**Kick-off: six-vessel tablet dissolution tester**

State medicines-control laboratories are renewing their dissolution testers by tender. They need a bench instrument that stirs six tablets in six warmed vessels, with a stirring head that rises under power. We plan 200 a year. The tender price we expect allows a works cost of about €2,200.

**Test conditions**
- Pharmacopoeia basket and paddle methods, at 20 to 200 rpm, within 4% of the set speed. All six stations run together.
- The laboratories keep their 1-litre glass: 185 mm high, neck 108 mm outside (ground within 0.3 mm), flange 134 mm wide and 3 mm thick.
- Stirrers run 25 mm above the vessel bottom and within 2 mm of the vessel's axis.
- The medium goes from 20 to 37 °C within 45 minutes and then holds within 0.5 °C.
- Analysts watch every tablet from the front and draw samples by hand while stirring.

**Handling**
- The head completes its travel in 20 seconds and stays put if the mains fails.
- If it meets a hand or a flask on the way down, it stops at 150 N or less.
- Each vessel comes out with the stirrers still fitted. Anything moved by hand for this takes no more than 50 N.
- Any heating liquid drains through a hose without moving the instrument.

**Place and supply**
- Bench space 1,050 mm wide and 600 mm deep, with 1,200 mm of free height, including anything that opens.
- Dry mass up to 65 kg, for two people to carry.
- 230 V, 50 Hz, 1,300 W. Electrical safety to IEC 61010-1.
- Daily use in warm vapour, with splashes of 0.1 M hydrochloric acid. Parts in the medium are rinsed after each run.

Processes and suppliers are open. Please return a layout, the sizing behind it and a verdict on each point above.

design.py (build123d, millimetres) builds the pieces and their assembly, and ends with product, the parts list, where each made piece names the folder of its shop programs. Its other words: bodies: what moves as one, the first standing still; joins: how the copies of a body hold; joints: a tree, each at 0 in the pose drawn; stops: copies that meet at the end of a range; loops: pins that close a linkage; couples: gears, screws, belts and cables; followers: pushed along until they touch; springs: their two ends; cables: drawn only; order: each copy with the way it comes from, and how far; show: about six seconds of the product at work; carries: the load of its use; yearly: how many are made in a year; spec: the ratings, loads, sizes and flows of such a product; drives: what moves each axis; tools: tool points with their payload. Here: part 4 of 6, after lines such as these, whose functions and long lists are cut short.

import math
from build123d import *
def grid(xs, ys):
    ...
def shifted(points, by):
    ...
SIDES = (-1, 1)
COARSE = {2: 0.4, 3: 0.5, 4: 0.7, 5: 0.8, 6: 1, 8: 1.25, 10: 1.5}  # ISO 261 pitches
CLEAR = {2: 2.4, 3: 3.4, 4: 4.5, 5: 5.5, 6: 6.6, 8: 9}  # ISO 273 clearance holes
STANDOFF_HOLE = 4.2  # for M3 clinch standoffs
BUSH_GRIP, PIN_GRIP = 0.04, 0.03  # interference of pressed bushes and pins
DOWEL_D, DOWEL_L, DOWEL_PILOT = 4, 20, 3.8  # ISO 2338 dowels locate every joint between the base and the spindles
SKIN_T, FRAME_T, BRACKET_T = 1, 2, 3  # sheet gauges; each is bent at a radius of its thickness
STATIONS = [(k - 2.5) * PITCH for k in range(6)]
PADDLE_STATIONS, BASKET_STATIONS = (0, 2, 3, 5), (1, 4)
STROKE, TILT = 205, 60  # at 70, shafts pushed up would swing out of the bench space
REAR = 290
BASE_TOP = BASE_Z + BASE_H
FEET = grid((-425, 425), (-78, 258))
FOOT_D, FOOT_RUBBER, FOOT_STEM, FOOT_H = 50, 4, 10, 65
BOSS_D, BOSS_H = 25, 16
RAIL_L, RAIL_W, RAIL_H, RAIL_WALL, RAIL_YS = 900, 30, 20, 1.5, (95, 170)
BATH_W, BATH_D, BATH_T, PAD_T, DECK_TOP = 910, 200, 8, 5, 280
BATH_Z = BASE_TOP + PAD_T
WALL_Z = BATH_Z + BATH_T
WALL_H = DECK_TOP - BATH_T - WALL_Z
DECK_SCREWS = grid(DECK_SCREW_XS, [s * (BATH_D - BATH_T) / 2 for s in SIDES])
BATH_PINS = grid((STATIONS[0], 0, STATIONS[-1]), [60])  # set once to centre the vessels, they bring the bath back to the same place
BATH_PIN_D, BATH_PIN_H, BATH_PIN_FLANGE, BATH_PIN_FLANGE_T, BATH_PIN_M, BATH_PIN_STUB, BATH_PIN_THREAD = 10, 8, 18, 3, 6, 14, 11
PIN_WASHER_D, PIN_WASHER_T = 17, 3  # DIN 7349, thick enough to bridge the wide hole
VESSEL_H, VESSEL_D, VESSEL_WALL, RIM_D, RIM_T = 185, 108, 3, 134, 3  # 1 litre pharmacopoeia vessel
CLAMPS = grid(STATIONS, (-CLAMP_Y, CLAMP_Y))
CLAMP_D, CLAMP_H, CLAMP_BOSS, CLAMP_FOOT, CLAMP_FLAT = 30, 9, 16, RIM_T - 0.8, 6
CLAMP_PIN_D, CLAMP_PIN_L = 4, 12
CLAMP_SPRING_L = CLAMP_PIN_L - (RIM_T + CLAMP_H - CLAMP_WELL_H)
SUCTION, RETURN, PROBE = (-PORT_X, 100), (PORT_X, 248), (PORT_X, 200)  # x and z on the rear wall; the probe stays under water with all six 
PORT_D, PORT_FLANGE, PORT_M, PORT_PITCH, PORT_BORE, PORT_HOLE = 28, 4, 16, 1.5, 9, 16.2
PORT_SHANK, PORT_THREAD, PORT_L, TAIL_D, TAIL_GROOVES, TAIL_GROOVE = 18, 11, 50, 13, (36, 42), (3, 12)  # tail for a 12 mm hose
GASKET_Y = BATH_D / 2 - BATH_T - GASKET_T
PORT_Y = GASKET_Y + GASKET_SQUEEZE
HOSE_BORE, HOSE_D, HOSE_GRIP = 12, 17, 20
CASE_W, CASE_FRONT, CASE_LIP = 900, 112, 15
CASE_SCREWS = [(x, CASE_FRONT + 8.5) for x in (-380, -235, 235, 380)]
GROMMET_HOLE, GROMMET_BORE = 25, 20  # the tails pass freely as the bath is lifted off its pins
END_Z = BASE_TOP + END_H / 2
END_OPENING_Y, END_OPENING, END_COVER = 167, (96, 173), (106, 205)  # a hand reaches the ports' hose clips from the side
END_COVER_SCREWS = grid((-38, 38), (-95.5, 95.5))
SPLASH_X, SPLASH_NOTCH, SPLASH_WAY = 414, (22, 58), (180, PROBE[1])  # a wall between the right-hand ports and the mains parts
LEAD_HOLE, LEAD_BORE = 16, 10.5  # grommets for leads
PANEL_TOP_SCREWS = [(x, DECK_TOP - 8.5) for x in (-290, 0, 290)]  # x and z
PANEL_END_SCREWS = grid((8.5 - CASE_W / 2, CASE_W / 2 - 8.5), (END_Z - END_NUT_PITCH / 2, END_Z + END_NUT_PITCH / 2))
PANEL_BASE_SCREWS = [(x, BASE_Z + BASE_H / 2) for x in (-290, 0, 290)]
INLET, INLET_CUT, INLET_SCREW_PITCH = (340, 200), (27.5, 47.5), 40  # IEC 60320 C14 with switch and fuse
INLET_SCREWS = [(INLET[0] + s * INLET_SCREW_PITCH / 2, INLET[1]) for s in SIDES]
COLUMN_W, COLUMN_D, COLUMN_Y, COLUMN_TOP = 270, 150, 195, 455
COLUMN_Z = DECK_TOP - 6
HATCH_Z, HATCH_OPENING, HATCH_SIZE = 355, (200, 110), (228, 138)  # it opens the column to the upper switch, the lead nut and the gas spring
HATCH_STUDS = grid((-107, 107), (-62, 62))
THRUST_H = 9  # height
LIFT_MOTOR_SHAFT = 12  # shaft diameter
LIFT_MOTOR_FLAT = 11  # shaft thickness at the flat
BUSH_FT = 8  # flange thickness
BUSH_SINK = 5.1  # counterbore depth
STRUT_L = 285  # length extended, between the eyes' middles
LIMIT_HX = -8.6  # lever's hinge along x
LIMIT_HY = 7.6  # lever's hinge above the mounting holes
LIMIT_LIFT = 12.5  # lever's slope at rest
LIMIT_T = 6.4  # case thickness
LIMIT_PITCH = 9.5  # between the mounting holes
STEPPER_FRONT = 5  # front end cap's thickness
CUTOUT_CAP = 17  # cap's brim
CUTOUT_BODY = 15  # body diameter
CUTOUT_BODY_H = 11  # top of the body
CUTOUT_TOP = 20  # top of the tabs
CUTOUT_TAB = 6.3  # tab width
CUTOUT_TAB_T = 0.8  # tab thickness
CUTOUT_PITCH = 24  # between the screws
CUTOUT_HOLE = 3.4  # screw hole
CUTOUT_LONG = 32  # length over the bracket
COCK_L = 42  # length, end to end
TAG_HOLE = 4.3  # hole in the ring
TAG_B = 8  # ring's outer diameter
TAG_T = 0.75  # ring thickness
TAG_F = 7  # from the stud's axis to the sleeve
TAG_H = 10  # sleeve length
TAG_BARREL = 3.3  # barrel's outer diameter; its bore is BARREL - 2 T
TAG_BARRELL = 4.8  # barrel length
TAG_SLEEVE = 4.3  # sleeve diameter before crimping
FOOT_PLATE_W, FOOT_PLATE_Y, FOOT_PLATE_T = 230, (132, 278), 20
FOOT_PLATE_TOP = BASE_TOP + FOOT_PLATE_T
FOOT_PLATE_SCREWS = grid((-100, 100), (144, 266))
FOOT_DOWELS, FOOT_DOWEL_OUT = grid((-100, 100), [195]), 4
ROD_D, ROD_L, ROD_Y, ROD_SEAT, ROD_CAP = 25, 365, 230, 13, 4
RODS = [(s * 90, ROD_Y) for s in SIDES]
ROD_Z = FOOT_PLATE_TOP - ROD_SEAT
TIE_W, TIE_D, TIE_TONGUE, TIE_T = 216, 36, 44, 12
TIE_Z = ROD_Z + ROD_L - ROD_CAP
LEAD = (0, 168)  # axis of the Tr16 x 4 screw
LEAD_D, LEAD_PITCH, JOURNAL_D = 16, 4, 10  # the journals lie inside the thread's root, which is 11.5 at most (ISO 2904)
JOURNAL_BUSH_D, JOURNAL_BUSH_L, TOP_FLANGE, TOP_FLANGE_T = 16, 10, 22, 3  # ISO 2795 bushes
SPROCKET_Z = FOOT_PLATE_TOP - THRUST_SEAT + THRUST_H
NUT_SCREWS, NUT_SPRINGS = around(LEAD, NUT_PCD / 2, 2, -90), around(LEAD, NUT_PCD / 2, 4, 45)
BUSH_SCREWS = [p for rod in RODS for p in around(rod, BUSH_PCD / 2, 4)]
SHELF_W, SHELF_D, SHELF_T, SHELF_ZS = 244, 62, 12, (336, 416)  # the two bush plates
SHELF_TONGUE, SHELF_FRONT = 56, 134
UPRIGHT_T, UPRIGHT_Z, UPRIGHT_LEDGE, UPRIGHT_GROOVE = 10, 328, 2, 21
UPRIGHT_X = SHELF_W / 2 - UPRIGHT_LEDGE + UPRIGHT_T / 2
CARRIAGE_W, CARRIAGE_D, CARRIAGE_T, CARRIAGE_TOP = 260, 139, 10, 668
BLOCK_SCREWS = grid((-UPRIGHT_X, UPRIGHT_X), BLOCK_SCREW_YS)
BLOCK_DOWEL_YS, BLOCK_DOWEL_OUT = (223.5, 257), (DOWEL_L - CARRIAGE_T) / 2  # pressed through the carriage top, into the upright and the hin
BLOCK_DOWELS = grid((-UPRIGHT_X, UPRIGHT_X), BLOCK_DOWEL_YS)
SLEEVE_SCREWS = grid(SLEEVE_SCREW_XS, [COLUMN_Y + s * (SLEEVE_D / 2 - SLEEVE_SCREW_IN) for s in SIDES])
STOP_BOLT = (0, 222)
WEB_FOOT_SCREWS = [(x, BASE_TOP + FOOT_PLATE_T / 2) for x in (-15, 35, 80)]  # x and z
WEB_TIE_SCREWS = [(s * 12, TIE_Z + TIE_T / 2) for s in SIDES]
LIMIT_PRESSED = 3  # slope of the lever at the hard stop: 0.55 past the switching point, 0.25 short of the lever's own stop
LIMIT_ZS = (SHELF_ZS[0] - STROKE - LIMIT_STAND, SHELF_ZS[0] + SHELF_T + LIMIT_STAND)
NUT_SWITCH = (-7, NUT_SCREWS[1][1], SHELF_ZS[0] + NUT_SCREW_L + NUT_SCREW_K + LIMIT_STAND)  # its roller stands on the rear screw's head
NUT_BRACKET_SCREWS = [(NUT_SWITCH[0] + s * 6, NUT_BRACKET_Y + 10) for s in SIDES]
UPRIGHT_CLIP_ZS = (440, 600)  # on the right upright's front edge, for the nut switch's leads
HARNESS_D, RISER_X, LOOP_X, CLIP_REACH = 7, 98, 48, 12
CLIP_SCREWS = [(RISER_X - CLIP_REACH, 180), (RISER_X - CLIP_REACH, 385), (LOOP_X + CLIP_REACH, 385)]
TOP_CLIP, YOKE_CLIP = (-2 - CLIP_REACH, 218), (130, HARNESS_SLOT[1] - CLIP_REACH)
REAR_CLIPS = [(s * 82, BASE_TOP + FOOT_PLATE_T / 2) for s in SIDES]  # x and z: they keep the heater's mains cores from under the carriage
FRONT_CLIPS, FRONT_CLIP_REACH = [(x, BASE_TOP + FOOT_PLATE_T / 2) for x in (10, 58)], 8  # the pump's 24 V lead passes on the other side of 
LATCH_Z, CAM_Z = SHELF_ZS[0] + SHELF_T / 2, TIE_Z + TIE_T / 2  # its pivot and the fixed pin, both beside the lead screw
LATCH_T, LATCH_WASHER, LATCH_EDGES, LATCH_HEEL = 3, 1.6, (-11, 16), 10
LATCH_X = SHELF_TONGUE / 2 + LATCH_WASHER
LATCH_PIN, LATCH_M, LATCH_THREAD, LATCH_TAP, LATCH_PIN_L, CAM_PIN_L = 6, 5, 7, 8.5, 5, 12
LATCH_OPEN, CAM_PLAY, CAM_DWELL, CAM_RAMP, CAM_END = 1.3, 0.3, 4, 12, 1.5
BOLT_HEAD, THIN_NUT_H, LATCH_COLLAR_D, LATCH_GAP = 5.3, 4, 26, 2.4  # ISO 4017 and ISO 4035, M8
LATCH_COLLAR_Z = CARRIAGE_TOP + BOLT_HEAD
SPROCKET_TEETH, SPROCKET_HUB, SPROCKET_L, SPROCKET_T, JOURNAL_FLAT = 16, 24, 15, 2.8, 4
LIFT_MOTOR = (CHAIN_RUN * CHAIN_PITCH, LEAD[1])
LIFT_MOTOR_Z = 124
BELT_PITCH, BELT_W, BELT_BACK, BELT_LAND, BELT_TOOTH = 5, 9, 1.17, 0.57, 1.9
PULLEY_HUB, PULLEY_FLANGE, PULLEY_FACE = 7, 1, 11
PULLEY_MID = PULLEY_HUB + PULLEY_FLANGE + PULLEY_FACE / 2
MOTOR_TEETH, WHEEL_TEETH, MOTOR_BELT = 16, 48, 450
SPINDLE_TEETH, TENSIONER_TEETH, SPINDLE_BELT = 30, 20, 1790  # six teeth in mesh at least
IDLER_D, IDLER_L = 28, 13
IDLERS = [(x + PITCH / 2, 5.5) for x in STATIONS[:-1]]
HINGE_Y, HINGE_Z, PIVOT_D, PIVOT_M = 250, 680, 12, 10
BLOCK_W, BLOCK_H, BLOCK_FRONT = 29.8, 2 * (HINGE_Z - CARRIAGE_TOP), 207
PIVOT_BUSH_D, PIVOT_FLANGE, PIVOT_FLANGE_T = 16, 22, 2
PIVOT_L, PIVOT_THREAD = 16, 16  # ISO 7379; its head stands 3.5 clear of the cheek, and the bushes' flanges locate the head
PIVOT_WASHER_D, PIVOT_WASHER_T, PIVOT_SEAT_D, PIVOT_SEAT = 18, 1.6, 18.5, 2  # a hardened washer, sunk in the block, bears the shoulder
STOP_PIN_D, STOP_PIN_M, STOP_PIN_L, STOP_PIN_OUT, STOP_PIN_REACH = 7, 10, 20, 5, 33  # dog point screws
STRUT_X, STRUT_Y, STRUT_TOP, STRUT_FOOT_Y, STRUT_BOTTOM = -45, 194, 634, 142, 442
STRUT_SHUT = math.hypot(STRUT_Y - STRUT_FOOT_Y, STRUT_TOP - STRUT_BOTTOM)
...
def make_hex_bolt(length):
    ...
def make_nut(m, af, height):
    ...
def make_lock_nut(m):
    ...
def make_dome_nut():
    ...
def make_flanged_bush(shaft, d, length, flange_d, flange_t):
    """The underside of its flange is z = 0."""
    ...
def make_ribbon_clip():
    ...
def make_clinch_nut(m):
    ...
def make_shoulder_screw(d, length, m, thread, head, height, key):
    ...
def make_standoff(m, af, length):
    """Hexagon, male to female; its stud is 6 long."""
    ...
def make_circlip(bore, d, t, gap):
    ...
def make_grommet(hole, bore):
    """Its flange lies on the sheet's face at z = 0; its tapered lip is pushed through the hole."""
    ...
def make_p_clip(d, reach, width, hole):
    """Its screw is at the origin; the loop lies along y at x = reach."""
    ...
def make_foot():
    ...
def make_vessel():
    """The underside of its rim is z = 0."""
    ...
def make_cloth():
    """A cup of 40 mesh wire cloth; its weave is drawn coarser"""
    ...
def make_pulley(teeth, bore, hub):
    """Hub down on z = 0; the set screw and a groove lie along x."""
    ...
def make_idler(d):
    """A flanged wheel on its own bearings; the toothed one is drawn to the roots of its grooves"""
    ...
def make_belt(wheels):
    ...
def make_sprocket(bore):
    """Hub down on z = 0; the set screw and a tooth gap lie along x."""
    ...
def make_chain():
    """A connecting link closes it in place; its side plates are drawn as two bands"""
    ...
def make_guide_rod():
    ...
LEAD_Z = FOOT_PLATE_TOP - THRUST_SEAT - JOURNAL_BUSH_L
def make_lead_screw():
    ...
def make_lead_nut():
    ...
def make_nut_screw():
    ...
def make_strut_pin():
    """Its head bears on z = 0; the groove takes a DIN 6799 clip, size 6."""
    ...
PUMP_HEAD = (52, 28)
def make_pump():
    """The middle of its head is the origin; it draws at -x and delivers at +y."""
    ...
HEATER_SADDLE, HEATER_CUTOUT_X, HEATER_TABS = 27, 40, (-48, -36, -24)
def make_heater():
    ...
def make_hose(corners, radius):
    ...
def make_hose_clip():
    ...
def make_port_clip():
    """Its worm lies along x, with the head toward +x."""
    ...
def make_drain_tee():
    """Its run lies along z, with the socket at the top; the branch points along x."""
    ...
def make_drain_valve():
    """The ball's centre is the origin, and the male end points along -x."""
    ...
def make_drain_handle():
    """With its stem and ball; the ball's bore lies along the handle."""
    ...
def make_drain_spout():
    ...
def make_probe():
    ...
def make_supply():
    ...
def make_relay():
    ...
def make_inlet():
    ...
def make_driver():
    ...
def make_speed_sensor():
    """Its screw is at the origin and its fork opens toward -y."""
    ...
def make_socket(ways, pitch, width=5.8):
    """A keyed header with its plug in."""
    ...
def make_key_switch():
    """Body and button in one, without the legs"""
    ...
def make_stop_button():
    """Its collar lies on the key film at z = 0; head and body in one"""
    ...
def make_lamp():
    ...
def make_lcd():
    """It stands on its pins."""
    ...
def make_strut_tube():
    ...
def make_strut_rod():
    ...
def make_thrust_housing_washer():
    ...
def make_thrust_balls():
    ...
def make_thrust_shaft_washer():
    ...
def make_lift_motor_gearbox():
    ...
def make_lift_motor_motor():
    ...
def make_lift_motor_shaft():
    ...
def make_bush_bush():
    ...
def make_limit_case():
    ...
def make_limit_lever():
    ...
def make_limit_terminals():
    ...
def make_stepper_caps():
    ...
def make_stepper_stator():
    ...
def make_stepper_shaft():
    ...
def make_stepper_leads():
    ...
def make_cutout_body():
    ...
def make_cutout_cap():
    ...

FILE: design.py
def make_cutout_bracket():
    a, b, c = CUTOUT_CAP / 2 + 0.1, CUTOUT_CAP / 2 + 0.3, CUTOUT_LONG / 2
    with BuildPart() as bracket:
        with BuildSketch(Plane.XZ):  # seen from the side: the ring lies on the brim, the ears step down to the surface
            with BuildLine():
                Polyline((-c, 0.1), (-b, 0.1), (-a, 1.5), (a, 1.5), (b, 0.1), (c, 0.1), (c, 0.7), (b + 0.45, 0.7), (a + 0.45, 2.1), (-a - 0.45, 2.1), (-b - 0.45, 0.7), (-c, 0.7), close=True)
            make_face()
        extrude(amount=15, both=True)
        with BuildSketch():
            with BuildSketch(mode=Mode.PRIVATE) as rounds:
                Circle(CUTOUT_CAP / 2 + 1.6)
                with Locations((-CUTOUT_PITCH / 2, 0), (CUTOUT_PITCH / 2, 0)):
                    Circle((CUTOUT_LONG - CUTOUT_PITCH) / 2)
            make_hull(rounds.sketch.edges())
            Circle(CUTOUT_BODY / 2 + 0.1, mode=Mode.SUBTRACT)
            with Locations((-CUTOUT_PITCH / 2, 0), (CUTOUT_PITCH / 2, 0)):
                Circle(CUTOUT_HOLE / 2, mode=Mode.SUBTRACT)
        extrude(amount=5, mode=Mode.INTERSECT)
    return bracket.part


def make_cutout_tabs():
    with BuildPart() as tabs:
        for s in (-1, 1):
            with Locations((s * 3.9, 0, CUTOUT_BODY_H + CUTOUT_TAB_T / 2)):
                Box(5, CUTOUT_TAB, CUTOUT_TAB_T)
            with Locations((s * 3.4, 0, CUTOUT_BODY_H)):
                Cylinder(1.5, 1.5, align=(Align.CENTER, Align.CENTER, Align.MIN))  # rivet
            with Locations((s * (6.4 - CUTOUT_TAB_T / 2), 0, CUTOUT_BODY_H)):
                Box(CUTOUT_TAB_T, CUTOUT_TAB, CUTOUT_TOP - CUTOUT_BODY_H, align=(Align.CENTER, Align.CENTER, Align.MIN))
            with Locations(Location((s * 6, 0, CUTOUT_TOP - 4), (0, 90, 0))):
                Cylinder(0.9, 3, mode=Mode.SUBTRACT)  # the receptacle snaps in this hole
        chamfer(tabs.edges().group_by(Axis.Z)[-1].filter_by(Axis.X), 1)
    return tabs.part


def make_tag_terminal():
    with BuildPart() as terminal:
        with BuildSketch():
            Circle(TAG_B / 2)
            with Locations((TAG_F / 2 - 0.1, 0)):
                Rectangle(TAG_F - 0.2, 0.85 * TAG_BARREL)  # the neck, which runs into the barrel
            Circle(TAG_HOLE / 2, mode=Mode.SUBTRACT)
        extrude(amount=TAG_T)
        with BuildSketch(Plane.YZ.offset(TAG_F - 0.8)):
            with Locations((0, TAG_BARREL / 2)):
                Circle(TAG_BARREL / 2)
                Circle(TAG_BARREL / 2 - TAG_T, mode=Mode.SUBTRACT)
        extrude(amount=TAG_BARRELL)
    return terminal.part


def make_tag_sleeve():
    with BuildPart() as sleeve:
        with BuildSketch(Plane.YZ.offset(TAG_F)):
            with Locations((0, TAG_BARREL / 2)):
                Circle(TAG_SLEEVE / 2)
                Circle(TAG_BARREL / 2 + 0.03, mode=Mode.SUBTRACT)
        extrude(amount=TAG_H)
        fillet(sleeve.edges().filter_by(GeomType.CIRCLE).group_by(Axis.X)[-1].sort_by(SortBy.RADIUS)[-1], 0.2)
    return sleeve.part


# ---------------------------------------------------------------- places

WALL_MID = WALL_Z + WALL_H / 2
PORT_END = PORT_Y + PORT_L
PUMP_IN, HEATER_OUT = PUMP[0] - PUMP_HEAD[1] / 2 - PUMP_BARB, HEATER[0] + HEATER_L / 2 + PUMP_BARB
SUCTION_HOSE = [(SUCTION[0], PORT_END - HOSE_GRIP, WATER_Z), (SUCTION[0], PUMP[1], WATER_Z), (PUMP_IN + HOSE_GRIP, PUMP[1], WATER_Z)]
LINK_HOSES = [at(TEE[0], TEE[1] - TEE_RUN, WATER_Z, FORE), at(TEE[0] + TEE_BRANCH, TEE[1], WATER_Z, RIGHT)]
RETURN_HOSE = [(HEATER_OUT - HOSE_GRIP, HEATER[1], WATER_Z), (RETURN[0], HEATER[1], WATER_Z), (RETURN[0], HEATER[1], RETURN[1]), (RETURN[0], PORT_END - HOSE_GRIP, RETURN[1])]
HOSE_CLIPS = [at(*SUCTION_HOSE[-1], LEFT, 180) * Pos(0, 0, 6), *(hose * Pos(0, 0, z) for hose in LINK_HOSES for z in (6, LINK_L - 6)), at(*RETURN_HOSE[0], RIGHT) * Pos(0, 0, 6)]
PORT_CLIPS = [at(*end, AFT, turn) * Pos(0, 0, HOSE_GRIP / 2) for end, turn in ((SUCTION_HOSE[0], 180), (RETURN_HOSE[-1], 0))]
LIMITS = [at(0, FOOT_PLATE_Y[0], z, AFT, turn) for z, turn in zip(LIMIT_ZS, (180, 0))] + [at(HEAD_SWITCH[0], YOKE_Y[1] + FRAME_T, HEAD_SWITCH[1], AFT), at(*NUT_SWITCH, AFT)]
PIVOTS = [place * Pos(LIMIT_HX, LIMIT_HY) for place in LIMITS]
LEVERS = [LIMITS[0], *(pivot * Rot(0, 0, LIMIT_PRESSED - LIMIT_LIFT) * Pos(-LIMIT_HX, -LIMIT_HY) for pivot in PIVOTS[1:])]
WEB_CLIPS = [at(x, FOOT_PLATE_Y[0], z, AFT, turn) for (x, z), turn in zip(CLIP_SCREWS, (0, 0, 180))]
HARNESS_CLIPS = WEB_CLIPS + [at(*TOP_CLIP, CARRIAGE_TOP), at(*YOKE_CLIP, YOKE_Z, DOWN, -90)] + [at(x, FOOT_PLATE_Y[1], z, AFT, -90) for x, z in REAR_CLIPS]
SUPPLY_AT, RELAY_AT, INLET_AT = at(SUPPLY[0], CHASSIS_Y, SUPPLY[1], AFT, 180), at(RELAY[0], CHASSIS_Y, RELAY[1], AFT, 90), at(INLET[0], REAR + SKIN_T, INLET[1], AFT, 180)
POWER_AT, CONTROL_AT = at(POWER_BOARD[0], CHASSIS_Y + BOARD_POST, POWER_BOARD[1], AFT, 180), at(*CONTROL_BOARD, PLATE_TOP + BOARD_POST)
DISPLAY_AT = on_panel([DISPLAY], -DISPLAY_DEPTH - BOARD_T)[0]
STOP_AT = on_panel([STOP_BUTTON], OVERLAY_T)[0]
POWER_PLUGS = {name: POWER_AT * Pos(*spot, BOARD_T) for name, (spot, _, _) in POWER_SOCKETS.items()}
CONTROL_PLUGS = {name: CONTROL_AT * Pos(*spot, BOARD_T) for name, (spot, _, _) in CONTROL_SOCKETS.items()}
RIBBON_PLUGS = [CONTROL_AT * Pos(*CONTROL_RIBBON, BOARD_T), DISPLAY_AT * Pos(*DISPLAY_RIBBON) * Rot(180, 0, 0)]
THRUST_AT, LIFT_MOTOR_AT = at(*LEAD, SPROCKET_Z - THRUST_H), at(*LIFT_MOTOR, LIFT_MOTOR_Z, DOWN, 90)
EARTH_POINTS = [at(*EARTH_STUD, BASE_TOP), at(PANEL_STUD[0], REAR, PANEL_STUD[1], FORE, -90), at(*HOOD_STUD, DECK_TOP - SKIN_T, DOWN, 180)]
EARTH_STACK = EARTH_POINTS[0] * Pos(0, 0, EARTH_WASHER_T + TAG_T + EARTH_NUT_H)  # the incoming earth has the first nut to itself
EARTH_TAGS = [place * Pos(0, 0, EARTH_WASHER_T) for place in EARTH_POINTS] + [EARTH_STACK * Pos(0, 0, k * TAG_T) * Rot(0, 0, turn) for k, turn in enumerate((150, 205, 330))]
HATCH_AT = at(0, COLUMN_Y + COLUMN_D / 2, HATCH_Z, AFT)
CUTOUT_AT = at(HEATER[0] + HEATER_CUTOUT_X, HEATER[1], WATER_Z + HEATER_SADDLE)
SPINDLE_PULLEYS = [at(x, 0, PULLEY_Z, UP, groove_angle(SPINDLE_WHEELS, 2 * k, -90)) for k, x in enumerate(STATIONS)]
LARGE_PULLEY = at(STATIONS[DRIVEN], 0, UPPER_PULLEY_Z, UP, groove_angle(MOTOR_WHEELS, 0, -90))
STEPPER_TURN = groove_angle(MOTOR_WHEELS, 1, 90)
STEPPER_PULLEY, DISC_AT = at(*STEPPER, UPPER_PULLEY_Z, UP, STEPPER_TURN), at(STATIONS[SENSED], 0, UPPER_PULLEY_Z, UP, -90)
SPROCKETS = [at(*LEAD, SPROCKET_Z, UP, 180), at(*LIFT_MOTOR, SPROCKET_Z)]
SET_SCREWS = [place * at(seat_r + SET_SCREW_L, 0, PULLEY_HUB / 2, RIGHT) for place, seat_r in
              [*((p, BEARING[0] / 2) for p in SPINDLE_PULLEYS + [LARGE_PULLEY, DISC_AT]), (STEPPER_PULLEY, 3.5), *zip(SPROCKETS, (JOURNAL_FLAT, LIFT_MOTOR_FLAT - LIFT_MOTOR_SHAFT / 2))]]
BASKET_TOP = STIRRER_Z + BASKET_H
TANGS = [at(STATIONS[k], 0, BASKET_TOP - RING_H + TANG_KNEE, UP, turn) * Pos(BASKET_D / 2, 0, 0) for k in BASKET_STATIONS for turn in (-90, 30, 150)]
UNDER_BASE, WEB_FRONT = BASE_TOP - FRAME_T, FOOT_PLATE_Y[0] - FRAME_T
LEAD_CLIPS = [at(x, WEB_FRONT, z, FORE, 90) for x, z in FRONT_CLIPS] + [at(UPRIGHT_X, ROD_Y - SHELF_D / 2, z, FORE, 180) for z in UPRIGHT_CLIP_ZS]
LIMIT_HEADS = [place * Pos(0, 0, LIMIT_T + more) for place, more in zip(LIMITS, (0, 0, 0, FRAME_T))]  # the nut's switch is set from behind, through the hatch
END_COVERS = [at(s * CASE_W / 2, END_OPENING_Y, END_Z, (s, 0, 0)) for s in SIDES]
DOWELS = on_top(FOOT_DOWELS, BASE_TOP - FOOT_DOWEL_OUT) + on_top(BLOCK_DOWELS, CARRIAGE_TOP - CARRIAGE_T - BLOCK_DOWEL_OUT) + on_top(CHEEK_DOWELS, PLATE_Z)
CLINCHED = [*(at(x, REAR - SKIN_T, z, FORE) for x, z in PANEL_TOP_SCREWS + PANEL_END_SCREWS), *on_top(CASE_SCREWS, BASE_TOP + SKIN_T),
            *below(PUMP_SCREWS, UNDER_BASE), *(at(x, REAR - FRAME_T, z, FORE) for x, z in PANEL_BASE_SCREWS), *(at(x, WEB_FRONT, z, FORE) for x, z in CLIP_SCREWS),
            *(at(x, CHASSIS_Y - FRAME_T, z, FORE) for x, z in RELAY_SCREWS), *on_top(CHASSIS_SCREWS, BASE_TOP + FRAME_T),
            *below(GUARD_SCREWS, UNDER_BASE), *(cover * Pos(*p, -SKIN_T) * Rot(180, 0, 0) for cover in END_COVERS for p in END_COVER_SCREWS)]
STRUT_EYES = [(STRUT_FOOT_Y, STRUT_BOTTOM), (STRUT_Y, STRUT_TOP)]
STRUT_AT = Plane((STRUT_X, STRUT_Y, STRUT_TOP), -Vector(STRUT_WAY), RIGHT).location  # rod down
HANDLE_Z = PLATE_Z - POST_PIVOT
PIVOT_SEATS = [at(s * (UPRIGHT_X + BLOCK_W / 2 - PIVOT_SEAT), HINGE_Y, HINGE_Z, (s, 0, 0)) for s in SIDES]
WHEEL_SPOTS = IDLERS + [TENSIONER]


def copies(piece, places):
    return [place * piece for place in places]


if __name__ == "__main__":
    bath_end, port, socket_2, socket_10 = make_bath_end(), make_port(), make_socket(2, 2.5), make_socket(10, 2.5)
    assembly = Compound(children=[
        Pos(0, 0, BASE_TOP) * make_base_pan(),  # Base pan-1
        *copies(make_base_rail(), on_top(grid([0], RAIL_YS), UNDER_BASE - RAIL_H / 2)),  # Base rail
        *copies(make_foot_boss(), on_top(FEET, UNDER_BASE - BOSS_H)),  # Foot boss
        *copies(make_foot(), on_top(FEET, 0)),  # Foot
        *copies(make_ring(0, FOOT_D - 2, FOOT_RUBBER, 1), on_top(FEET, 0)),  # Foot rubber
        *copies(make_nut(FOOT_STEM, 16, 5), below(FEET, UNDER_BASE - BOSS_H)),  # Foot nut
        *copies(make_ring(0, DOWEL_D, DOWEL_L, 0.4), DOWELS),  # Dowel

        Pos(0, 0, BASE_TOP) * make_foot_plate(),  # Foot plate-1
        *copies(make_cap_screw(6, 16), below(FOOT_PLATE_SCREWS, UNDER_BASE)),  # Foot plate screw
        *copies(make_guide_rod(), on_top(RODS, ROD_Z)),  # Guide rod
        *copies(make_cap_screw(8, 25), below(RODS, BASE_TOP)),  # Rod screw
        Pos(0, 0, TIE_Z) * make_top_tie(),  # Top tie-1
        *copies(make_sunk_screw(8, 25), on_top(RODS, TIE_Z + TIE_T)),  # Tie screw
        at(*LEAD, LEAD_Z) * make_ring(JOURNAL_D + 0.03, JOURNAL_BUSH_D + BUSH_GRIP, JOURNAL_BUSH_L, 0.4),  # Journal bush-1
        at(*LEAD, TIE_Z, DOWN) * make_flanged_bush(JOURNAL_D, JOURNAL_BUSH_D, JOURNAL_BUSH_L, TOP_FLANGE, TOP_FLANGE_T),  # Top bush-1
        THRUST_AT * make_thrust_housing_washer(),  # Thrust race-1
        THRUST_AT * make_thrust_balls(),  # Thrust balls-1
        THRUST_AT * make_thrust_shaft_washer(),  # Thrust washer-1
        at(*LEAD, LEAD_Z) * make_lead_screw(),  # Lead screw-1
        at(*LEAD, SHELF_ZS[0]) * make_lead_nut(),  # Lead nut-1
        *copies(make_nut_screw(), on_top(NUT_SCREWS, SHELF_ZS[0])),  # Nut screw
        *copies(make_nut_spring(), on_top(NUT_SPRINGS, SHELF_ZS[0])),  # Nut spring
        SPROCKETS[0] * make_sprocket(JOURNAL_D),  # Sprocket-1
        SPROCKETS[1] * make_sprocket(LIFT_MOTOR_SHAFT),  # Motor sprocket-1
        at(*LEAD, SPROCKET_Z + SPROCKET_L - SPROCKET_T / 2) * make_chain(),  # Lift chain-1
        at(*LIFT_MOTOR, BASE_TOP) * make_lift_bracket(),  # Lift bracket-1
        *copies(make_clinch_nut(5), below(LIFT_BRACKET_SCREWS, UNDER_BASE)),  # Bracket nut
        LIFT_MOTOR_AT * make_lift_motor_gearbox(),  # Lift gearbox-1
        LIFT_MOTOR_AT * make_lift_motor_motor(),  # Lift motor-1
        at(*LIFT_MOTOR, LIFT_MOTOR_Z, DOWN) * make_lift_motor_shaft(),  # Lift motor shaft-1
        *copies(make_button_screw(5, 10), below(shifted(LIFT_MOTOR_SCREWS, LIFT_MOTOR), LIFT_MOTOR_Z - BRACKET_T)),  # Lift motor screw
        *copies(make_button_screw(5, 10), on_top(LIFT_BRACKET_SCREWS, BASE_TOP + BRACKET_T) + on_top(STEPPER_BRACKET_SCREWS, PLATE_TOP + BRACKET_T)),  # Bracket screw
        at(*STOP_BOLT, SHELF_ZS[0] - STROKE - BOLT_HEAD) * make_hex_bolt(50),  # Stop bolt-1
        *copies(make_nut(8, 13, THIN_NUT_H), [at(*STOP_BOLT, FOOT_PLATE_TOP), *below(REST_BOLTS, YOKE_Z), at(*REST_BOLTS[1], LATCH_COLLAR_Z + LATCH_T)]),  # Lock nut
        *copies(make_ring(ROD_D + 1, 38, 2), on_top(RODS, TIE_Z - 2)),  # Buffer ring
        at(0, FOOT_PLATE_Y[0], 0, FORE) * make_column_web(),  # Column web-1
        *copies(make_button_screw(5, 12), [at(x, WEB_FRONT, z, FORE) for x, z in WEB_FOOT_SCREWS + WEB_TIE_SCREWS]),  # Web screw
        *copies(make_limit_case(), LIMITS),  # Limit switch
        *copies(make_limit_terminals(), LIMITS),  # Limit terminals
        *copies(make_limit_lever(), LEVERS),  # Limit lever
        *copies(make_cap_screw(2, 12), [place * Pos(s * LIMIT_PITCH / 2, 0) for place in LIMIT_HEADS for s in SIDES]),  # Limit screw
        *copies(make_switch_strip(), [at(0, WEB_FRONT, z, FORE) for z in LIMIT_ZS] + [at(*NUT_SWITCH, FORE)]),  # Switch strip
        *copies(make_p_clip(HARNESS_D, CLIP_REACH, 10, CLEAR[4]), HARNESS_CLIPS),  # Harness clip
        *copies(make_button_screw(4, 6), [place * Pos(0, 0, 1.5) for place in HARNESS_CLIPS]),  # Clip screw
        *copies(make_p_clip(LEAD_WIRE, FRONT_CLIP_REACH, 8, CLEAR[4]), LEAD_CLIPS),  # Lead clip
        *copies(make_button_screw(4, 10), [place * Pos(0, 0, 1.5) for place in LEAD_CLIPS]),  # Lead clip screw

        Pos(0, 0, SHELF_ZS[0]) * make_lower_bush_plate(),  # Lower bush plate-1
        Pos(0, 0, SHELF_ZS[0] + SHELF_T) * make_switch_bracket(),  # Switch bracket-1
        *copies(make_button_screw(4, 10), on_top(NUT_BRACKET_SCREWS, SHELF_ZS[0] + SHELF_T + FRAME_T)),  # Switch bracket screw
        Pos(0, 0, SHELF_ZS[1]) * make_upper_bush_plate(),  # Upper bush plate-1
        *copies(make_bush_bush(), [at(x, y, z + SHELF_T, DOWN, 45) for z in SHELF_ZS for x, y in RODS]),  # Ball bush
        *copies(make_cap_screw(5, 12), [p for z in SHELF_ZS for p in on_top(BUSH_SCREWS, z + SHELF_T + BUSH_FT - BUSH_SINK)]),  # Bush screw
        Plane((-UPRIGHT_X - UPRIGHT_T / 2, ROD_Y, UPRIGHT_Z), UP, RIGHT).location * make_upright(-1),  # Left upright-1
        Plane((UPRIGHT_X + UPRIGHT_T / 2, ROD_Y, UPRIGHT_Z), UP, LEFT).location * make_upright(1),  # Right upright-1

        *copies(make_sunk_screw(5, 20), [at(s * (UPRIGHT_X + UPRIGHT_T / 2), ROD_Y + y, UPRIGHT_Z + z, (s, 0, 0)) for s in SIDES for z, y in UPRIGHT_SCREWS]),  # Upright screw
        at(SHELF_TONGUE / 2, LEAD[1], LATCH_Z, RIGHT) * make_ring(6.4, 12, LATCH_WASHER),  # Latch washer-1
        at(LATCH_X, LEAD[1], LATCH_Z, RIGHT, -LATCH_OPEN) * make_tilt_latch(),  # Tilt latch-1
        at(SHELF_TONGUE / 2 + LATCH_PIN_L, LEAD[1], LATCH_Z, RIGHT) * make_shoulder_screw(LATCH_PIN - 0.02, LATCH_PIN_L, LATCH_M, LATCH_THREAD, 10, 4.5, 3),  # Latch screw-1
        at(TIE_TONGUE / 2 + CAM_PIN_L, LEAD[1], CAM_Z, RIGHT) * make_shoulder_screw(LATCH_PIN - 0.02, CAM_PIN_L, LATCH_M, LATCH_THREAD, 10, 4.5, 3),  # Cam screw-1
        Pos(0, 0, CARRIAGE_TOP - CARRIAGE_T) * make_carriage_top(),  # Carriage top-1
        *copies(make_sleeve_half(), [at(0, COLUMN_Y, CARRIAGE_TOP, UP, turn) for turn in (0, 180)]),  # Sleeve half
        *copies(make_button_screw(4, 8), on_top(SLEEVE_SCREWS, CARRIAGE_TOP + SKIN_T)),  # Sleeve screw
        *copies(make_hinge_block(), [at(s * UPRIGHT_X, HINGE_Y, HINGE_Z, RIGHT) for s in SIDES]),  # Hinge block
        *copies(make_cap_screw(5, 50), on_top(BLOCK_SCREWS, CARRIAGE_TOP + BLOCK_H)),  # Block screw
        *copies(make_ring(10.5, PIVOT_WASHER_D, PIVOT_WASHER_T), PIVOT_SEATS),  # Pivot washer
        *copies(make_shoulder_screw(PIVOT_D - 0.03, PIVOT_L, PIVOT_M, PIVOT_THREAD, 18, 9, 6), [place * Pos(0, 0, PIVOT_WASHER_T + PIVOT_L) for place in PIVOT_SEATS]),  # Pivot screw
        at(STRUT_X, STRUT_FOOT_Y, SHELF_ZS[1] + SHELF_T) * make_lower_clevis(),  # Lower clevis-1
        at(STRUT_X, STRUT_FOOT_Y, SHELF_ZS[1], DOWN) * make_lock_nut(CLEVIS_M),  # Clevis nut-1
        at(STRUT_X, STRUT_Y, YOKE_Z, DOWN) * make_upper_clevis(),  # Upper clevis-1
        at(STRUT_X, STRUT_Y, YOKE_Z + YOKE_T) * make_sunk_screw(6, 25),  # Clevis screw-1
        STRUT_AT * Pos(STRUT_SHUT - STRUT_L, 0, 0) * make_strut_rod(),  # Gas spring rod-1
        STRUT_AT * make_strut_tube(),  # Gas spring tube-1
        *copies(make_strut_pin(), [at(STRUT_X - CLEVIS_D / 2, y, z, LEFT) for y, z in STRUT_EYES]),  # Clevis pin
        *copies(make_circlip(6, 12, 0.7, 5.2), [at(STRUT_X + CLEVIS_D / 2 + 0.2, y, z, RIGHT, -90) for y, z in STRUT_EYES]),  # Pin clip

        Pos(0, 0, DECK_TOP) * make_case_hood(),  # Case hood-1
        *copies(make_case_end(), [Pos(-CASE_W / 2, 0, END_Z) * Rot(0, 180, 0), Pos(CASE_W / 2, 0, END_Z)]),  # Case end
        *copies(make_end_cover(), END_COVERS),  # End cover
        *copies(make_button_screw(4, 6), [cover * Pos(*p, SKIN_T) for cover in END_COVERS for p in END_COVER_SCREWS]),  # End screw
        at(SPLASH_X, 0, 0, RIGHT) * make_splash_wall(),  # Splash wall-1
        *copies(make_grommet(LEAD_HOLE, LEAD_BORE), [at(HEATER[0] + GUARD_W / 2, *GUARD_WAY, LEFT), at(SPLASH_X + SKIN_T, *SPLASH_WAY, LEFT)]),  # Lead grommet
        at(0, COLUMN_Y, COLUMN_Z) * make_column_front(),  # Column front-1
        at(0, COLUMN_Y, COLUMN_Z, UP, 180) * make_column_rear(),  # Column rear-1
        HATCH_AT * make_hatch(),  # Hatch-1
        *copies(make_ring(0, 3, 5), [HATCH_AT * Pos(*p, -SKIN_T) for p in HATCH_STUDS]),  # Hatch stud
        *copies(make_dome_nut(), [HATCH_AT * Pos(*p, SKIN_T) for p in HATCH_STUDS]),  # Hatch nut
        *copies(make_clinch_nut(4), CLINCHED),  # Clinch nut
        *copies(make_grommet(GROMMET_HOLE, GROMMET_BORE), [at(x, CASE_FRONT, z, AFT) for x, z in (SUCTION, RETURN, PROBE)]),  # Case grommet
        *copies(make_button_screw(4, 6), below(CASE_SCREWS, UNDER_BASE)),  # Case screw
        *copies(make_button_screw(4, 8), below(CHASSIS_SCREWS, UNDER_BASE)),  # Chassis screw
        at(0, REAR + SKIN_T, 0, FORE) * make_rear_panel(),  # Rear panel-1
        *copies(make_button_screw(4, 6), [at(x, REAR + SKIN_T, z, AFT) for x, z in PANEL_TOP_SCREWS + PANEL_END_SCREWS + PANEL_BASE_SCREWS]),  # Panel screw
        INLET_AT * make_inlet(),  # Mains inlet-1
        *copies(make_button_screw(3, 8), [at(x, REAR + SKIN_T + 3, z, AFT) for x, z in INLET_SCREWS]),  # Inlet screw
        *copies(make_nut(3, 5.5, 2.4), [at(x, REAR, z, FORE) for x, z in INLET_SCREWS]),  # Inlet nut
        at(*EARTH_STUD, UNDER_BASE) * make_ring(0, 4, 15),  # Earth stud-1
        *copies(make_ring(0, 4, 8), [place * Pos(0, 0, -SKIN_T) for place in EARTH_POINTS[1:]]),  # Bond stud
        *copies(make_ring(4.3, 9, EARTH_WASHER_T), EARTH_POINTS),  # Earth washer
        *copies(make_tag_terminal(), EARTH_TAGS),  # Earth tag
        *copies(make_tag_sleeve(), EARTH_TAGS),  # Tag sleeve
        *copies(make_nut(4, 7, EARTH_NUT_H), [tag * Pos(0, 0, TAG_T) for tag in EARTH_TAGS[:3] + EARTH_TAGS[-1:]]),  # Earth nut
        Pos(0, 0, BASE_TOP) * make_chassis(),  # Chassis-1
        SUPPLY_AT * make_supply(),  # Power supply-1
        *copies(make_button_screw(3, 5), [at(x, CHASSIS_Y - FRAME_T, z, FORE) for x, z in SUPPLY_SCREWS]),  # Supply screw
        RELAY_AT * make_relay(),  # Heater relay-1
        *copies(make_button_screw(4, 8), [at(x, CHASSIS_Y + 3, z, AFT) for x, z in RELAY_SCREWS]),  # Relay screw
        POWER_AT * make_power_board(),  # Power board-1
        *copies(make_ring(3, STANDOFF_HOLE, FRAME_T + BOARD_POST), [POWER_AT * Pos(*p, -FRAME_T - BOARD_POST) for p in BOARD_HOLES]),  # Chassis standoff
        *copies(make_standoff(3, 5.5, BOARD_POST), [CONTROL_AT * Pos(*p, -BOARD_POST) for p in BOARD_HOLES]),  # Board standoff
        *copies(make_button_screw(3, 6), [board * Pos(*p, BOARD_T) for board in (POWER_AT, CONTROL_AT) for p in BOARD_HOLES]),  # Board screw
        POWER_PLUGS["supply"] * make_socket(2, 3.96, 8),  # Power socket-1
        POWER_PLUGS["lift"] * make_socket(3, 3.96, 8),  # Lift socket-1
        *copies(socket_2, [POWER_PLUGS[n] for n in ("heater", "upper", "lower", "pump")] + [CONTROL_PLUGS[n] for n in ("tilt", "nut", "stop")]),  # Two-way socket
        CONTROL_PLUGS["speed"] * make_socket(3, 2.5),  # Three-way socket-1
        POWER_PLUGS["probe"] * make_socket(4, 2.5),  # Probe socket-1
        *copies(socket_10, [POWER_PLUGS["harness"], CONTROL_PLUGS["harness"]]),  # Harness socket
        CONTROL_PLUGS["driver"] * make_socket(6, 2.5),  # Driver socket-1
        *copies(make_socket(RIBBON_WAYS // 2 + 2, 2.54, 9), RIBBON_PLUGS),  # Ribbon socket

        at(*PUMP, WATER_Z) * make_pump(),  # Pump-1
        *copies(make_round((0, -6), (2, -6), (2, 0), (6, 0), (6, 8), (2, 8), (2, 3.5), (0, 3.5)), on_top(PUMP_SCREWS, BASE_TOP)),  # Pump buffer
        *copies(make_button_screw(4, 6), on_top(PUMP_SCREWS, PUMP_FOOT_Z + 2)),  # Pump screw
        at(*HEATER, WATER_Z) * make_heater(),  # Heater-1
        *copies(make_button_screw(5, 8), below(HEATER_SCREWS, UNDER_BASE)),  # Heater screw
        CUTOUT_AT * make_cutout_body(),  # Thermal cut-out-1
        CUTOUT_AT * make_cutout_cap(),  # Cut-out cap-1
        CUTOUT_AT * make_cutout_bracket(),  # Cut-out bracket-1
        CUTOUT_AT * make_cutout_tabs(),  # Cut-out tabs-1
        *copies(make_button_screw(3, 6), [CUTOUT_AT * Pos(s * CUTOUT_PITCH / 2, 0, 0.7) for s in SIDES]),  # Cut-out screw
        Pos(HEATER[0], 0, BASE_TOP) * make_heater_guard(),  # Heater guard-1
        *copies(make_button_screw(4, 6), on_top(GUARD_SCREWS, BASE_TOP + SKIN_T)),  # Guard screw
        at(TEE[0], LUG_Y + FRAME_T, BASE_TOP, FORE) * make_drain_lug(),  # Drain lug-1
        at(*TEE, WATER_Z, AFT) * make_drain_tee(),  # Drain tee-1
        at(TEE[0], LUG_Y + FRAME_T, WATER_Z, AFT) * make_nut(TEE_M, TEE_AF, TEE_NUT_H),  # Tee nut-1
        at(TEE[0], COCK_Y, WATER_Z, UP, 90) * make_drain_valve(),  # Drain valve-1
        at(TEE[0], COCK_Y, WATER_Z) * make_drain_handle(),  # Drain handle-1
        at(TEE[0], COCK_Y + COCK_L / 2, WATER_Z, AFT) * make_ring(*SPOUT_RING),  # Spout seal-1
        at(TEE[0], SPOUT_Y, WATER_Z, AFT) * make_drain_spout(),  # Drain spout-1
        make_hose(SUCTION_HOSE, 34),  # Suction hose-1
        *copies(make_ring(HOSE_BORE, HOSE_D, LINK_L), LINK_HOSES),  # Link hose
        make_hose(RETURN_HOSE, 45),  # Return hose-1
        *copies(make_hose_clip(), HOSE_CLIPS),  # Hose clip
        *copies(make_port_clip(), PORT_CLIPS),  # Port clip
        at(*HOSE_CLAMP, FOOT_PLATE_TOP, UP, 90) * make_p_clip(HOSE_D - 0.4, HEATER[1] - HOSE_CLAMP[1], 12, CLEAR[5]),  # Hose holder-1
        at(*HOSE_CLAMP, FOOT_PLATE_TOP + 1.5) * make_button_screw(5, 10),  # Holder screw-1

        Pos(0, 0, BASE_TOP) * make_bath_pad(),  # Bath pad-1
        *copies(make_bath_pin(), on_top(BATH_PINS, BASE_TOP)),  # Bath pin
        *copies(make_ring(6.4, PIN_WASHER_D, PIN_WASHER_T), below(BATH_PINS, UNDER_BASE)),  # Pin washer
        *copies(make_nut(BATH_PIN_M, 10, 5.2), below(BATH_PINS, UNDER_BASE - PIN_WASHER_T)),  # Pin nut
        Pos(0, 0, BATH_Z) * make_bath_floor(),  # Bath floor-1
        at(0, BATH_T - BATH_D / 2, WALL_MID, FORE) * make_bath_front(),  # Bath front-1
        at(0, BATH_D / 2, WALL_MID, FORE) * make_bath_rear(),  # Bath rear-1
        *copies(bath_end, [at(x, 0, WALL_MID, RIGHT) for x in (-BATH_W / 2, BATH_W / 2 - BATH_T)]),  # Bath end
        Pos(0, 0, DECK_TOP - BATH_T) * make_deck(),  # Deck-1
        *copies(make_button_screw(3, 16), on_top(DECK_SCREWS, DECK_TOP)),  # Deck screw
        at(SUCTION[0], PORT_Y, SUCTION[1], AFT) * port,  # Suction port-1
        at(RETURN[0], PORT_Y, RETURN[1], AFT) * port,  # Return port-1
        at(PROBE[0], PORT_Y, PROBE[1], AFT) * make_probe(),  # Temperature probe-1
        *copies(make_port_gasket(), [at(x, GASKET_Y, z, AFT) for x, z in (SUCTION, RETURN, PROBE)]),  # Port gasket
        *copies(make_nut(PORT_M, 22, 5), [at(x, BATH_D / 2, z, AFT) for x, z in (SUCTION, RETURN, PROBE)]),  # Port nut
        *copies(make_vessel(), on_top(grid(STATIONS, [0]), DECK_TOP)),  # Vessel
        *copies(make_vessel_clamp(), [at(x, y, DECK_TOP + RIM_T - CLAMP_FOOT, UP, 180 * (y < 0)) for x, y in CLAMPS]),  # Vessel clamp
        *copies(make_clamp_spring(), on_top(CLAMPS, DECK_TOP + CLAMP_PIN_L - CLAMP_SPRING_L)),  # Clamp spring
        *copies(make_shoulder_screw(CLAMP_PIN_D, CLAMP_PIN_L, 3, 7, 7, 3, 2), on_top(CLAMPS, DECK_TOP + CLAMP_PIN_L)),  # Clamp screw

        Pos(0, 0, PLATE_Z) * make_spindle_plate(),  # Spindle plate-1
        *copies(make_cheek(), [at(s * CHEEK_X, 0, 0, RIGHT) for s in SIDES]),  # Cheek
        *copies(make_button_screw(5, 20), below(CHEEK_SCREWS, PLATE_Z)),  # Cheek screw
        *copies(make_flanged_bush(PIVOT_D, PIVOT_BUSH_D, CHEEK_T + PIVOT_FLANGE_T, PIVOT_FLANGE, PIVOT_FLANGE_T), [at(s * RECESS_W / 2, HINGE_Y, HINGE_Z, (-s, 0, 0)) for s in SIDES]),  # Pivot bush
        *copies(make_stop_pin(), [at(s * RECESS_W / 2, *STOP_PIN, (s, 0, 0)) for s in SIDES]),  # Stop pin
        *copies(make_nut(STOP_PIN_M, 16, 5), [at(s * (RECESS_W / 2 + CHEEK_T), *STOP_PIN, (s, 0, 0)) for s in SIDES]),  # Stop nut
        Pos(0, 0, YOKE_Z) * make_yoke(),  # Yoke-1
        *copies(make_cap_screw(5, 20), [at(s * (RECESS_W / 2 + CHEEK_T), y, z, (s, 0, 0)) for s in SIDES for y, z in CHEEK_YOKE_SCREWS]),  # Yoke screw
        *copies(make_hex_bolt(25), below(REST_BOLTS, CARRIAGE_TOP + BOLT_HEAD)),  # Levelling bolt
        at(*REST_BOLTS[1], LATCH_COLLAR_Z) * make_latch_collar(),  # Latch collar-1
        at(0, YOKE_Y[1] + FRAME_T, 0, FORE) * make_switch_plate(),  # Switch plate-1
        *copies(make_button_screw(4, 8), [at(x, YOKE_Y[1] + FRAME_T, z, AFT) for x, z in SWITCH_SCREWS]),  # Switch screw
        Pos(0, 0, PLATE_TOP) * make_recess_wall(),  # Recess wall-1
        *copies(make_button_screw(4, 8), on_top(RECESS_SCREWS, PLATE_TOP + SKIN_T)),  # Wall screw
        *copies(make_handle_post(), below(HANDLE_POSTS, PLATE_Z)),  # Handle post
        *copies(make_lock_nut(POST_M), on_top(HANDLE_POSTS, PLATE_TOP)),  # Post nut
        Pos(0, HANDLE_Y, HANDLE_Z) * make_handle(),  # Handle-1
        *copies(make_ring(0, HANDLE_PIN, POST_D, 0.3), [at(x + s * POST_D / 2, y, HANDLE_Z, (-s, 0, 0)) for s, (x, y) in zip(SIDES, HANDLE_POSTS)]),  # Handle pin

        *copies(make_spindle_housing(), on_top(grid(STATIONS, [0]), PLATE_Z)),  # Spindle housing
        *copies(make_cap_screw(4, 12), on_top(HOUSING_SCREWS, PLATE_TOP + HOUSING_FLANGE_T)),  # Housing screw
        *copies(make_ring(BEARING[1], BEARING[2], BEARING[3], 0.3), [at(x, 0, BEARING_Z + z) for x in STATIONS for z in (0, BEARING_SPAN)]),  # Bearing outer ring
        *copies(make_ring(BEARING[0], BEARING[1], BEARING[3]), [at(x, 0, BEARING_Z + z) for x in STATIONS for z in (0, BEARING_SPAN)]),  # Bearing inner ring
        *copies(make_bearing_spacer(), on_top(grid(STATIONS, [0]), BEARING_Z + BEARING[3])),  # Bearing spacer
        *copies(make_outer_spacer(), on_top(grid(STATIONS, [0]), BEARING_Z + BEARING[3])),  # Outer spacer
        *copies(make_ring(28, 34.4, WAVE_H), on_top(grid(STATIONS, [0]), BEARING_Z + BEARING_STACK)),  # Wave spring
        *copies(make_circlip(30.2, HOUSING_GROOVE[0], 1.5, 6.8), on_top(grid(STATIONS, [0]), BEARING_Z + BEARING_STACK + WAVE_H)),  # Housing circlip
        *copies(make_spindle(), on_top(grid(STATIONS, [0]), BEARING_Z)),  # Spindle
        *copies(make_circlip(SPINDLE_GROOVE[0], 20.8, 1, 3.3), on_top(grid(STATIONS, [0]), BEARING_Z + BEARING_STACK)),  # Spindle circlip
        *copies(make_o_ring(*DRAG_RING), on_top(grid(STATIONS, [0]), BEARING_Z + DRAG_Z + DRAG_GROOVE[1] / 2)),  # Drag ring
        *copies(make_collet(), on_top(grid(STATIONS, [0]), COLLET_Z)),  # Collet
        *copies(make_nose(), on_top(grid(STATIONS, [0]), NOSE_Z)),  # Nose
        *copies(make_pulley(SPINDLE_TEETH, BEARING[0] + 0.03, 30), SPINDLE_PULLEYS),  # Spindle pulley
        LARGE_PULLEY * make_pulley(WHEEL_TEETH, BEARING[0] + 0.03, 30),  # Large pulley-1
        STEPPER_PULLEY * make_pulley(MOTOR_TEETH, 8.02, 19),  # Motor pulley-1
        DISC_AT * make_speed_disc(),  # Speed disc-1
        *copies(make_set_screw(), SET_SCREWS),  # Set screw
        *copies(make_pillar(IDLER_PILLAR_H), on_top(IDLERS, PLATE_TOP)),  # Idler pillar
        at(*TENSIONER, PLATE_TOP) * make_tensioner_slide(),  # Tensioner slide-1
        *copies(make_button_screw(5, 16), on_top(SLIDE_SCREWS, PLATE_TOP + SLIDE_T)),  # Slide screw
        at(*TENSIONER, PLATE_TOP + SLIDE_T) * make_pillar(TENSIONER_PILLAR_H),  # Tensioner pillar-1
        *copies(make_sunk_screw(PILLAR_M, 20), below(IDLERS, PLATE_Z) + below([TENSIONER], PLATE_TOP)),  # Pillar screw
        *copies(make_ring(5.05, 9, IDLER_L), on_top(IDLERS, IDLER_Z)),  # Idler hub
        *copies(make_idler(IDLER_D), on_top(IDLERS, IDLER_Z)),  # Idler
        at(*TENSIONER, IDLER_Z) * make_ring(5.05, 9, IDLER_L),  # Tensioner hub-1
        at(*TENSIONER, IDLER_Z) * make_idler(2 * (pitch_radius(TENSIONER_TEETH) - BELT_LAND - BELT_TOOTH)),  # Tensioner-1
        *copies(make_cap_screw(5, 20), on_top(WHEEL_SPOTS, IDLER_Z + IDLER_L)),  # Idler screw
        Pos(0, 0, PULLEY_Z + PULLEY_MID - BELT_W / 2) * make_belt(SPINDLE_WHEELS),  # Spindle belt-1

        Pos(0, 0, UPPER_PULLEY_Z + PULLEY_MID - BELT_W / 2) * make_belt(MOTOR_WHEELS),  # Motor belt-1
        at(*STEPPER, PLATE_TOP, UP, 90) * make_stepper_bracket(),  # Stepper bracket-1
        at(*STEPPER, STEPPER_Z) * make_stepper_caps(),  # Stepper motor-1
        at(*STEPPER, STEPPER_Z) * make_stepper_stator(),  # Stepper stator-1
        at(*STEPPER, STEPPER_Z) * make_stepper_leads(),  # Stepper leads-1
        at(*STEPPER, STEPPER_Z, UP, STEPPER_TURN - 90) * make_stepper_shaft(),  # Stepper shaft-1
        *copies(make_cap_screw(4, 16), below(shifted(STEPPER_SCREWS, STEPPER), STEPPER_Z - STEPPER_FRONT)),  # Stepper screw
        *copies(make_lock_nut(4), on_top(shifted(STEPPER_SCREWS, STEPPER), STEPPER_Z + BRACKET_T)),  # Stepper nut
        at(*DRIVER, PLATE_TOP) * make_driver(),  # Stepper driver-1
        *copies(make_button_screw(3, 10), on_top(DRIVER_SCREWS, PLATE_TOP + 3)),  # Driver screw
        at(*SENSOR, PLATE_TOP) * make_standoff(4, 7, SENSOR_POST),  # Sensor post-1
        at(*SENSOR, PLATE_TOP + SENSOR_POST) * make_speed_sensor(),  # Speed sensor-1
        at(*SENSOR, PLATE_TOP + SENSOR_POST + 2) * make_button_screw(4, 8),  # Sensor screw-1
        CONTROL_AT * make_control_board(),  # Control board-1

        Pos(0, 0, HEAD_Z) * make_head_cover(),  # Head cover-1
        *copies(make_button_screw(4, 8), cover_screw_places(SKIN_T)),  # Cover screw
        *copies(make_grommet(SHAFT_HOLE, SHAFT_D + 1), below(grid(STATIONS, [0]), HEAD_TOP)),  # Shaft grommet
        *copies(make_ribbon_clip(), below(grid([RIBBON_X], RIBBON_CLIP_YS), HEAD_TOP - SKIN_T)),  # Ribbon clip
        PANEL.location * make_overlay(),  # Overlay-1
        PANEL.location * Pos(0, 0, -SKIN_T - PANE_T) * make_window_pane(),  # Window pane-1
        STOP_AT * make_stop_button(),  # Stop button-1
        PANEL.location * Pos(*STOP_BUTTON, -SKIN_T - STOP_NUT_H) * make_nut(STOP_M, 19, STOP_NUT_H),  # Button nut-1
        *copies(make_ring(3, STANDOFF_HOLE, DISPLAY_DEPTH), [p * Rot(180, 0, 0) for p in on_panel(DISPLAY_SCREWS)]),  # Panel standoff
        DISPLAY_AT * make_display_board(),  # Display board-1
        *copies(make_button_screw(3, 8), [p * Rot(180, 0, 0) for p in on_panel(DISPLAY_SCREWS, -DISPLAY_DEPTH - BOARD_T)]),  # Display screw
        *copies(make_lcd(), on_panel(WINDOWS, -DISPLAY_DEPTH)),  # Display
        *copies(make_key_switch(), on_panel(KEYS, -DISPLAY_DEPTH)),  # Key switch
        *copies(make_lamp(), on_panel(LAMPS, -DISPLAY_DEPTH)),  # Lamp

        *copies(make_paddle_shaft(), [at(STATIONS[k], 0, STIRRER_Z) for k in PADDLE_STATIONS]),  # Paddle shaft
        *copies(make_paddle_blade(), [at(STATIONS[k], 0, STIRRER_Z, FORE) for k in PADDLE_STATIONS]),  # Paddle blade
        *copies(make_basket_shaft(), [at(STATIONS[k], 0, BASKET_TOP - DRIVE_SPIGOT_H) for k in BASKET_STATIONS]),  # Basket shaft
        *copies(make_drive_disc(), [at(STATIONS[k], 0, BASKET_TOP, UP, 90) for k in BASKET_STATIONS]),  # Drive disc
        *copies(make_basket_clip(), TANGS),  # Basket clip
        *copies(make_basket_ring(), [p for k in BASKET_STATIONS for p in (at(STATIONS[k], 0, STIRRER_Z), at(STATIONS[k], 0, BASKET_TOP, DOWN))]),  # Basket ring
        *copies(make_cloth(), [at(STATIONS[k], 0, STIRRER_Z + RING_H - RING_SEAT) for k in BASKET_STATIONS]),  # Basket cloth
    ])


# ---------------------------------------------------------------- the product

def each(name, count, first=1):
    return [f"{name}-{k}" for k in range(first, first + count)]


def one(*names):
    return [f"{name}-1" for name in names]


def made(name, material, finish, **more):
    return {name: {"folder": name.lower().replace(" ", "_"), "material": material, "finish": finish, **more}}


def bought(names, what, material=None, finish=None, grams=None, **more):
    facts = {key: value for key, value in (("material", material), ("finish", finish), ("grams", grams)) if value}
    return {name: {"bought": what, **facts, **more} for name in names.split(", ")}


def thread(male, m, start, end, pitch=None):
    return {"male": male, "d": m, "pitch": pitch or COARSE[m], "from": list(start), "to": list(end)}


def along_z(male, m, z0, z1, pitch=None, points=((0, 0),)):
    return [thread(male, m, (x, y, z0), (x, y, z1), pitch) for x, y in points]


def set_screw_thread(bore, hub):
    return [thread(False, 4, (bore / 2, 0, PULLEY_HUB / 2), (hub / 2, 0, PULLEY_HUB / 2))]


def put(names, way=None, travel=30, **more):
    return {"put": [names] if isinstance(names, str) else names, **({"from": list(way), "travel": travel} if way else {}), **more}


def group(name, *steps):
    return {"group": name, "steps": list(steps)}


def way_of(place):
    return tuple(Plane(place).z_dir)


def spot(place, x=0.0, y=0.0, z=0.0):
    return tuple((place * Pos(x, y, z)).position)


def run(body, d, *corners):
    """Points and directions along a cable that turns its corners at a radius of three diameters and a little more."""
    points, radius = [Vector(c) for c in corners], 3.05 * d
    ways = [(b - a).normalized() for a, b in zip(points, points[1:])]
    stops = [(points[0], ways[0])]
    for corner, before, after in zip(points[1:], ways, ways[1:]):
        lead = radius * math.tan(math.radians(before.get_angle(after)) / 2)
        stops += [(corner - before * lead, before), (corner + after * lead, after)]
    return [[body, list(point), list(way)] for point, way in stops + [(points[-1], ways[-1])]]


def cable(d, colour, *corners, body="frame"):
    return {"d": d, "finish": f"{colour} plastic", "through": run(body, d, *corners)}


def jumper(d, colour, start, end, y, *between):
    """A lead in the case that leaves and reaches its terminals along y, and crosses over at that y."""
    return cable(d, colour, start, (start[0], y, start[2]), *between, (end[0], y, end[2]), end)


CREAM, GREY, BRIGHT = "#d9d8bf paint", "#55565a paint", "polished stainless steel"
STEEL, ALUMINIUM, SHEET_ALUMINIUM, STAINLESS = "steel DC01", "aluminium 6061-T6", "aluminium 5052-H32", "stainless steel 316"
PORT_THREADS = along_z(True, PORT_M, PORT_SHANK - PORT_THREAD, PORT_SHANK - 1.5, PORT_PITCH)
LEAD_SET, THRUST, STRUT = "lead screw Tr16 x 4, ends turned to 10, with flanged bronze nut, holes tapped M5", "thrust ball bearing 51100, 10 x 24 x 9", "gas spring 8/18, flat eyes, 100 stroke, 285 long, 400 N, oil damped both ways"
GEAR_MOTOR, STEP_MOTOR = "planetary gear motor 56 mm, 24 V, 230 rpm, 1.6 N m", "NEMA stepper motor 23, 56 x 56, D shaft 8, 1.2 N m"
LIMIT, FOOT = "subminiature microswitch with lever, roller, 20 x 10, 5 A, solder", "levelling foot M10 x 40, steel base 50, rubber pad"
CUTOUT, TAG = "bimetal disc thermostat, 55 C, opens when hot, manual reset, 10 A", "crimp ring terminal M4, red, 0.5-1.5 mm2"
IDLER, TOOTHED_IDLER = "smooth idler pulley 28 mm with ball bearings, 9 mm belt, bore 5", "toothed idler pulley HTD 5M, 20 teeth, with ball bearings, bore 5"
SEALED, COCK = "ball bearing S6003-2RS, 17 x 35 x 10, stainless, rubber seals both sides", "mini ball valve G1/4, male to female, T handle, 15 bar"

PIECES = {
    **made("Base pan", STEEL, GREY), **made("Base rail", "mild steel S235", GREY), **made("Foot boss", "mild steel S235", GREY), **made("Drain lug", STEEL, GREY),
    **made("End cover", SHEET_ALUMINIUM, CREAM), **made("Splash wall", STEEL, CREAM), **made("Heater guard", SHEET_ALUMINIUM, "aluminium"), **made("Window pane", "PC", "clear"),
    **made("Bath pin", "stainless steel 303", "stainless steel", threads=along_z(True, BATH_PIN_M, -BATH_PIN_STUB, BATH_PIN_THREAD - BATH_PIN_STUB)),
    **made("Case hood", STEEL, CREAM), **made("Case end", STEEL, CREAM), **made("Rear panel", SHEET_ALUMINIUM, CREAM), **made("Sleeve half", STEEL, CREAM),
    **made("Column front", STEEL, CREAM), **made("Column rear", STEEL, CREAM), **made("Hatch", SHEET_ALUMINIUM, CREAM), **made("Chassis", SHEET_ALUMINIUM, "aluminium"),
    **made("Head cover", STEEL, CREAM), **made("Recess wall", STEEL, CREAM), **made("Spindle plate", ALUMINIUM, CREAM), **made("Overlay", "PC", "#1a6fc4 plastic"),
    **{k: v for name in ("Column web", "Switch strip", "Switch plate", "Switch bracket", "Lift bracket", "Stepper bracket") for k, v in made(name, STEEL, "zinc steel").items()},
    **made("Tilt latch", "structural steel S355", "zinc steel"), **made("Latch collar", "structural steel S355", "zinc steel"), **made("Nut spring", "spring steel", "blackened spring steel"),
    **{k: v for name in ("Foot plate", "Top tie", "Lower bush plate", "Upper bush plate", "Left upright", "Right upright", "Carriage top", "Hinge block", "Cheek", "Yoke",
                         "Spindle housing", "Speed disc", "Tensioner slide", "Bearing spacer", "Outer spacer") for k, v in made(name, ALUMINIUM, "aluminium").items()},
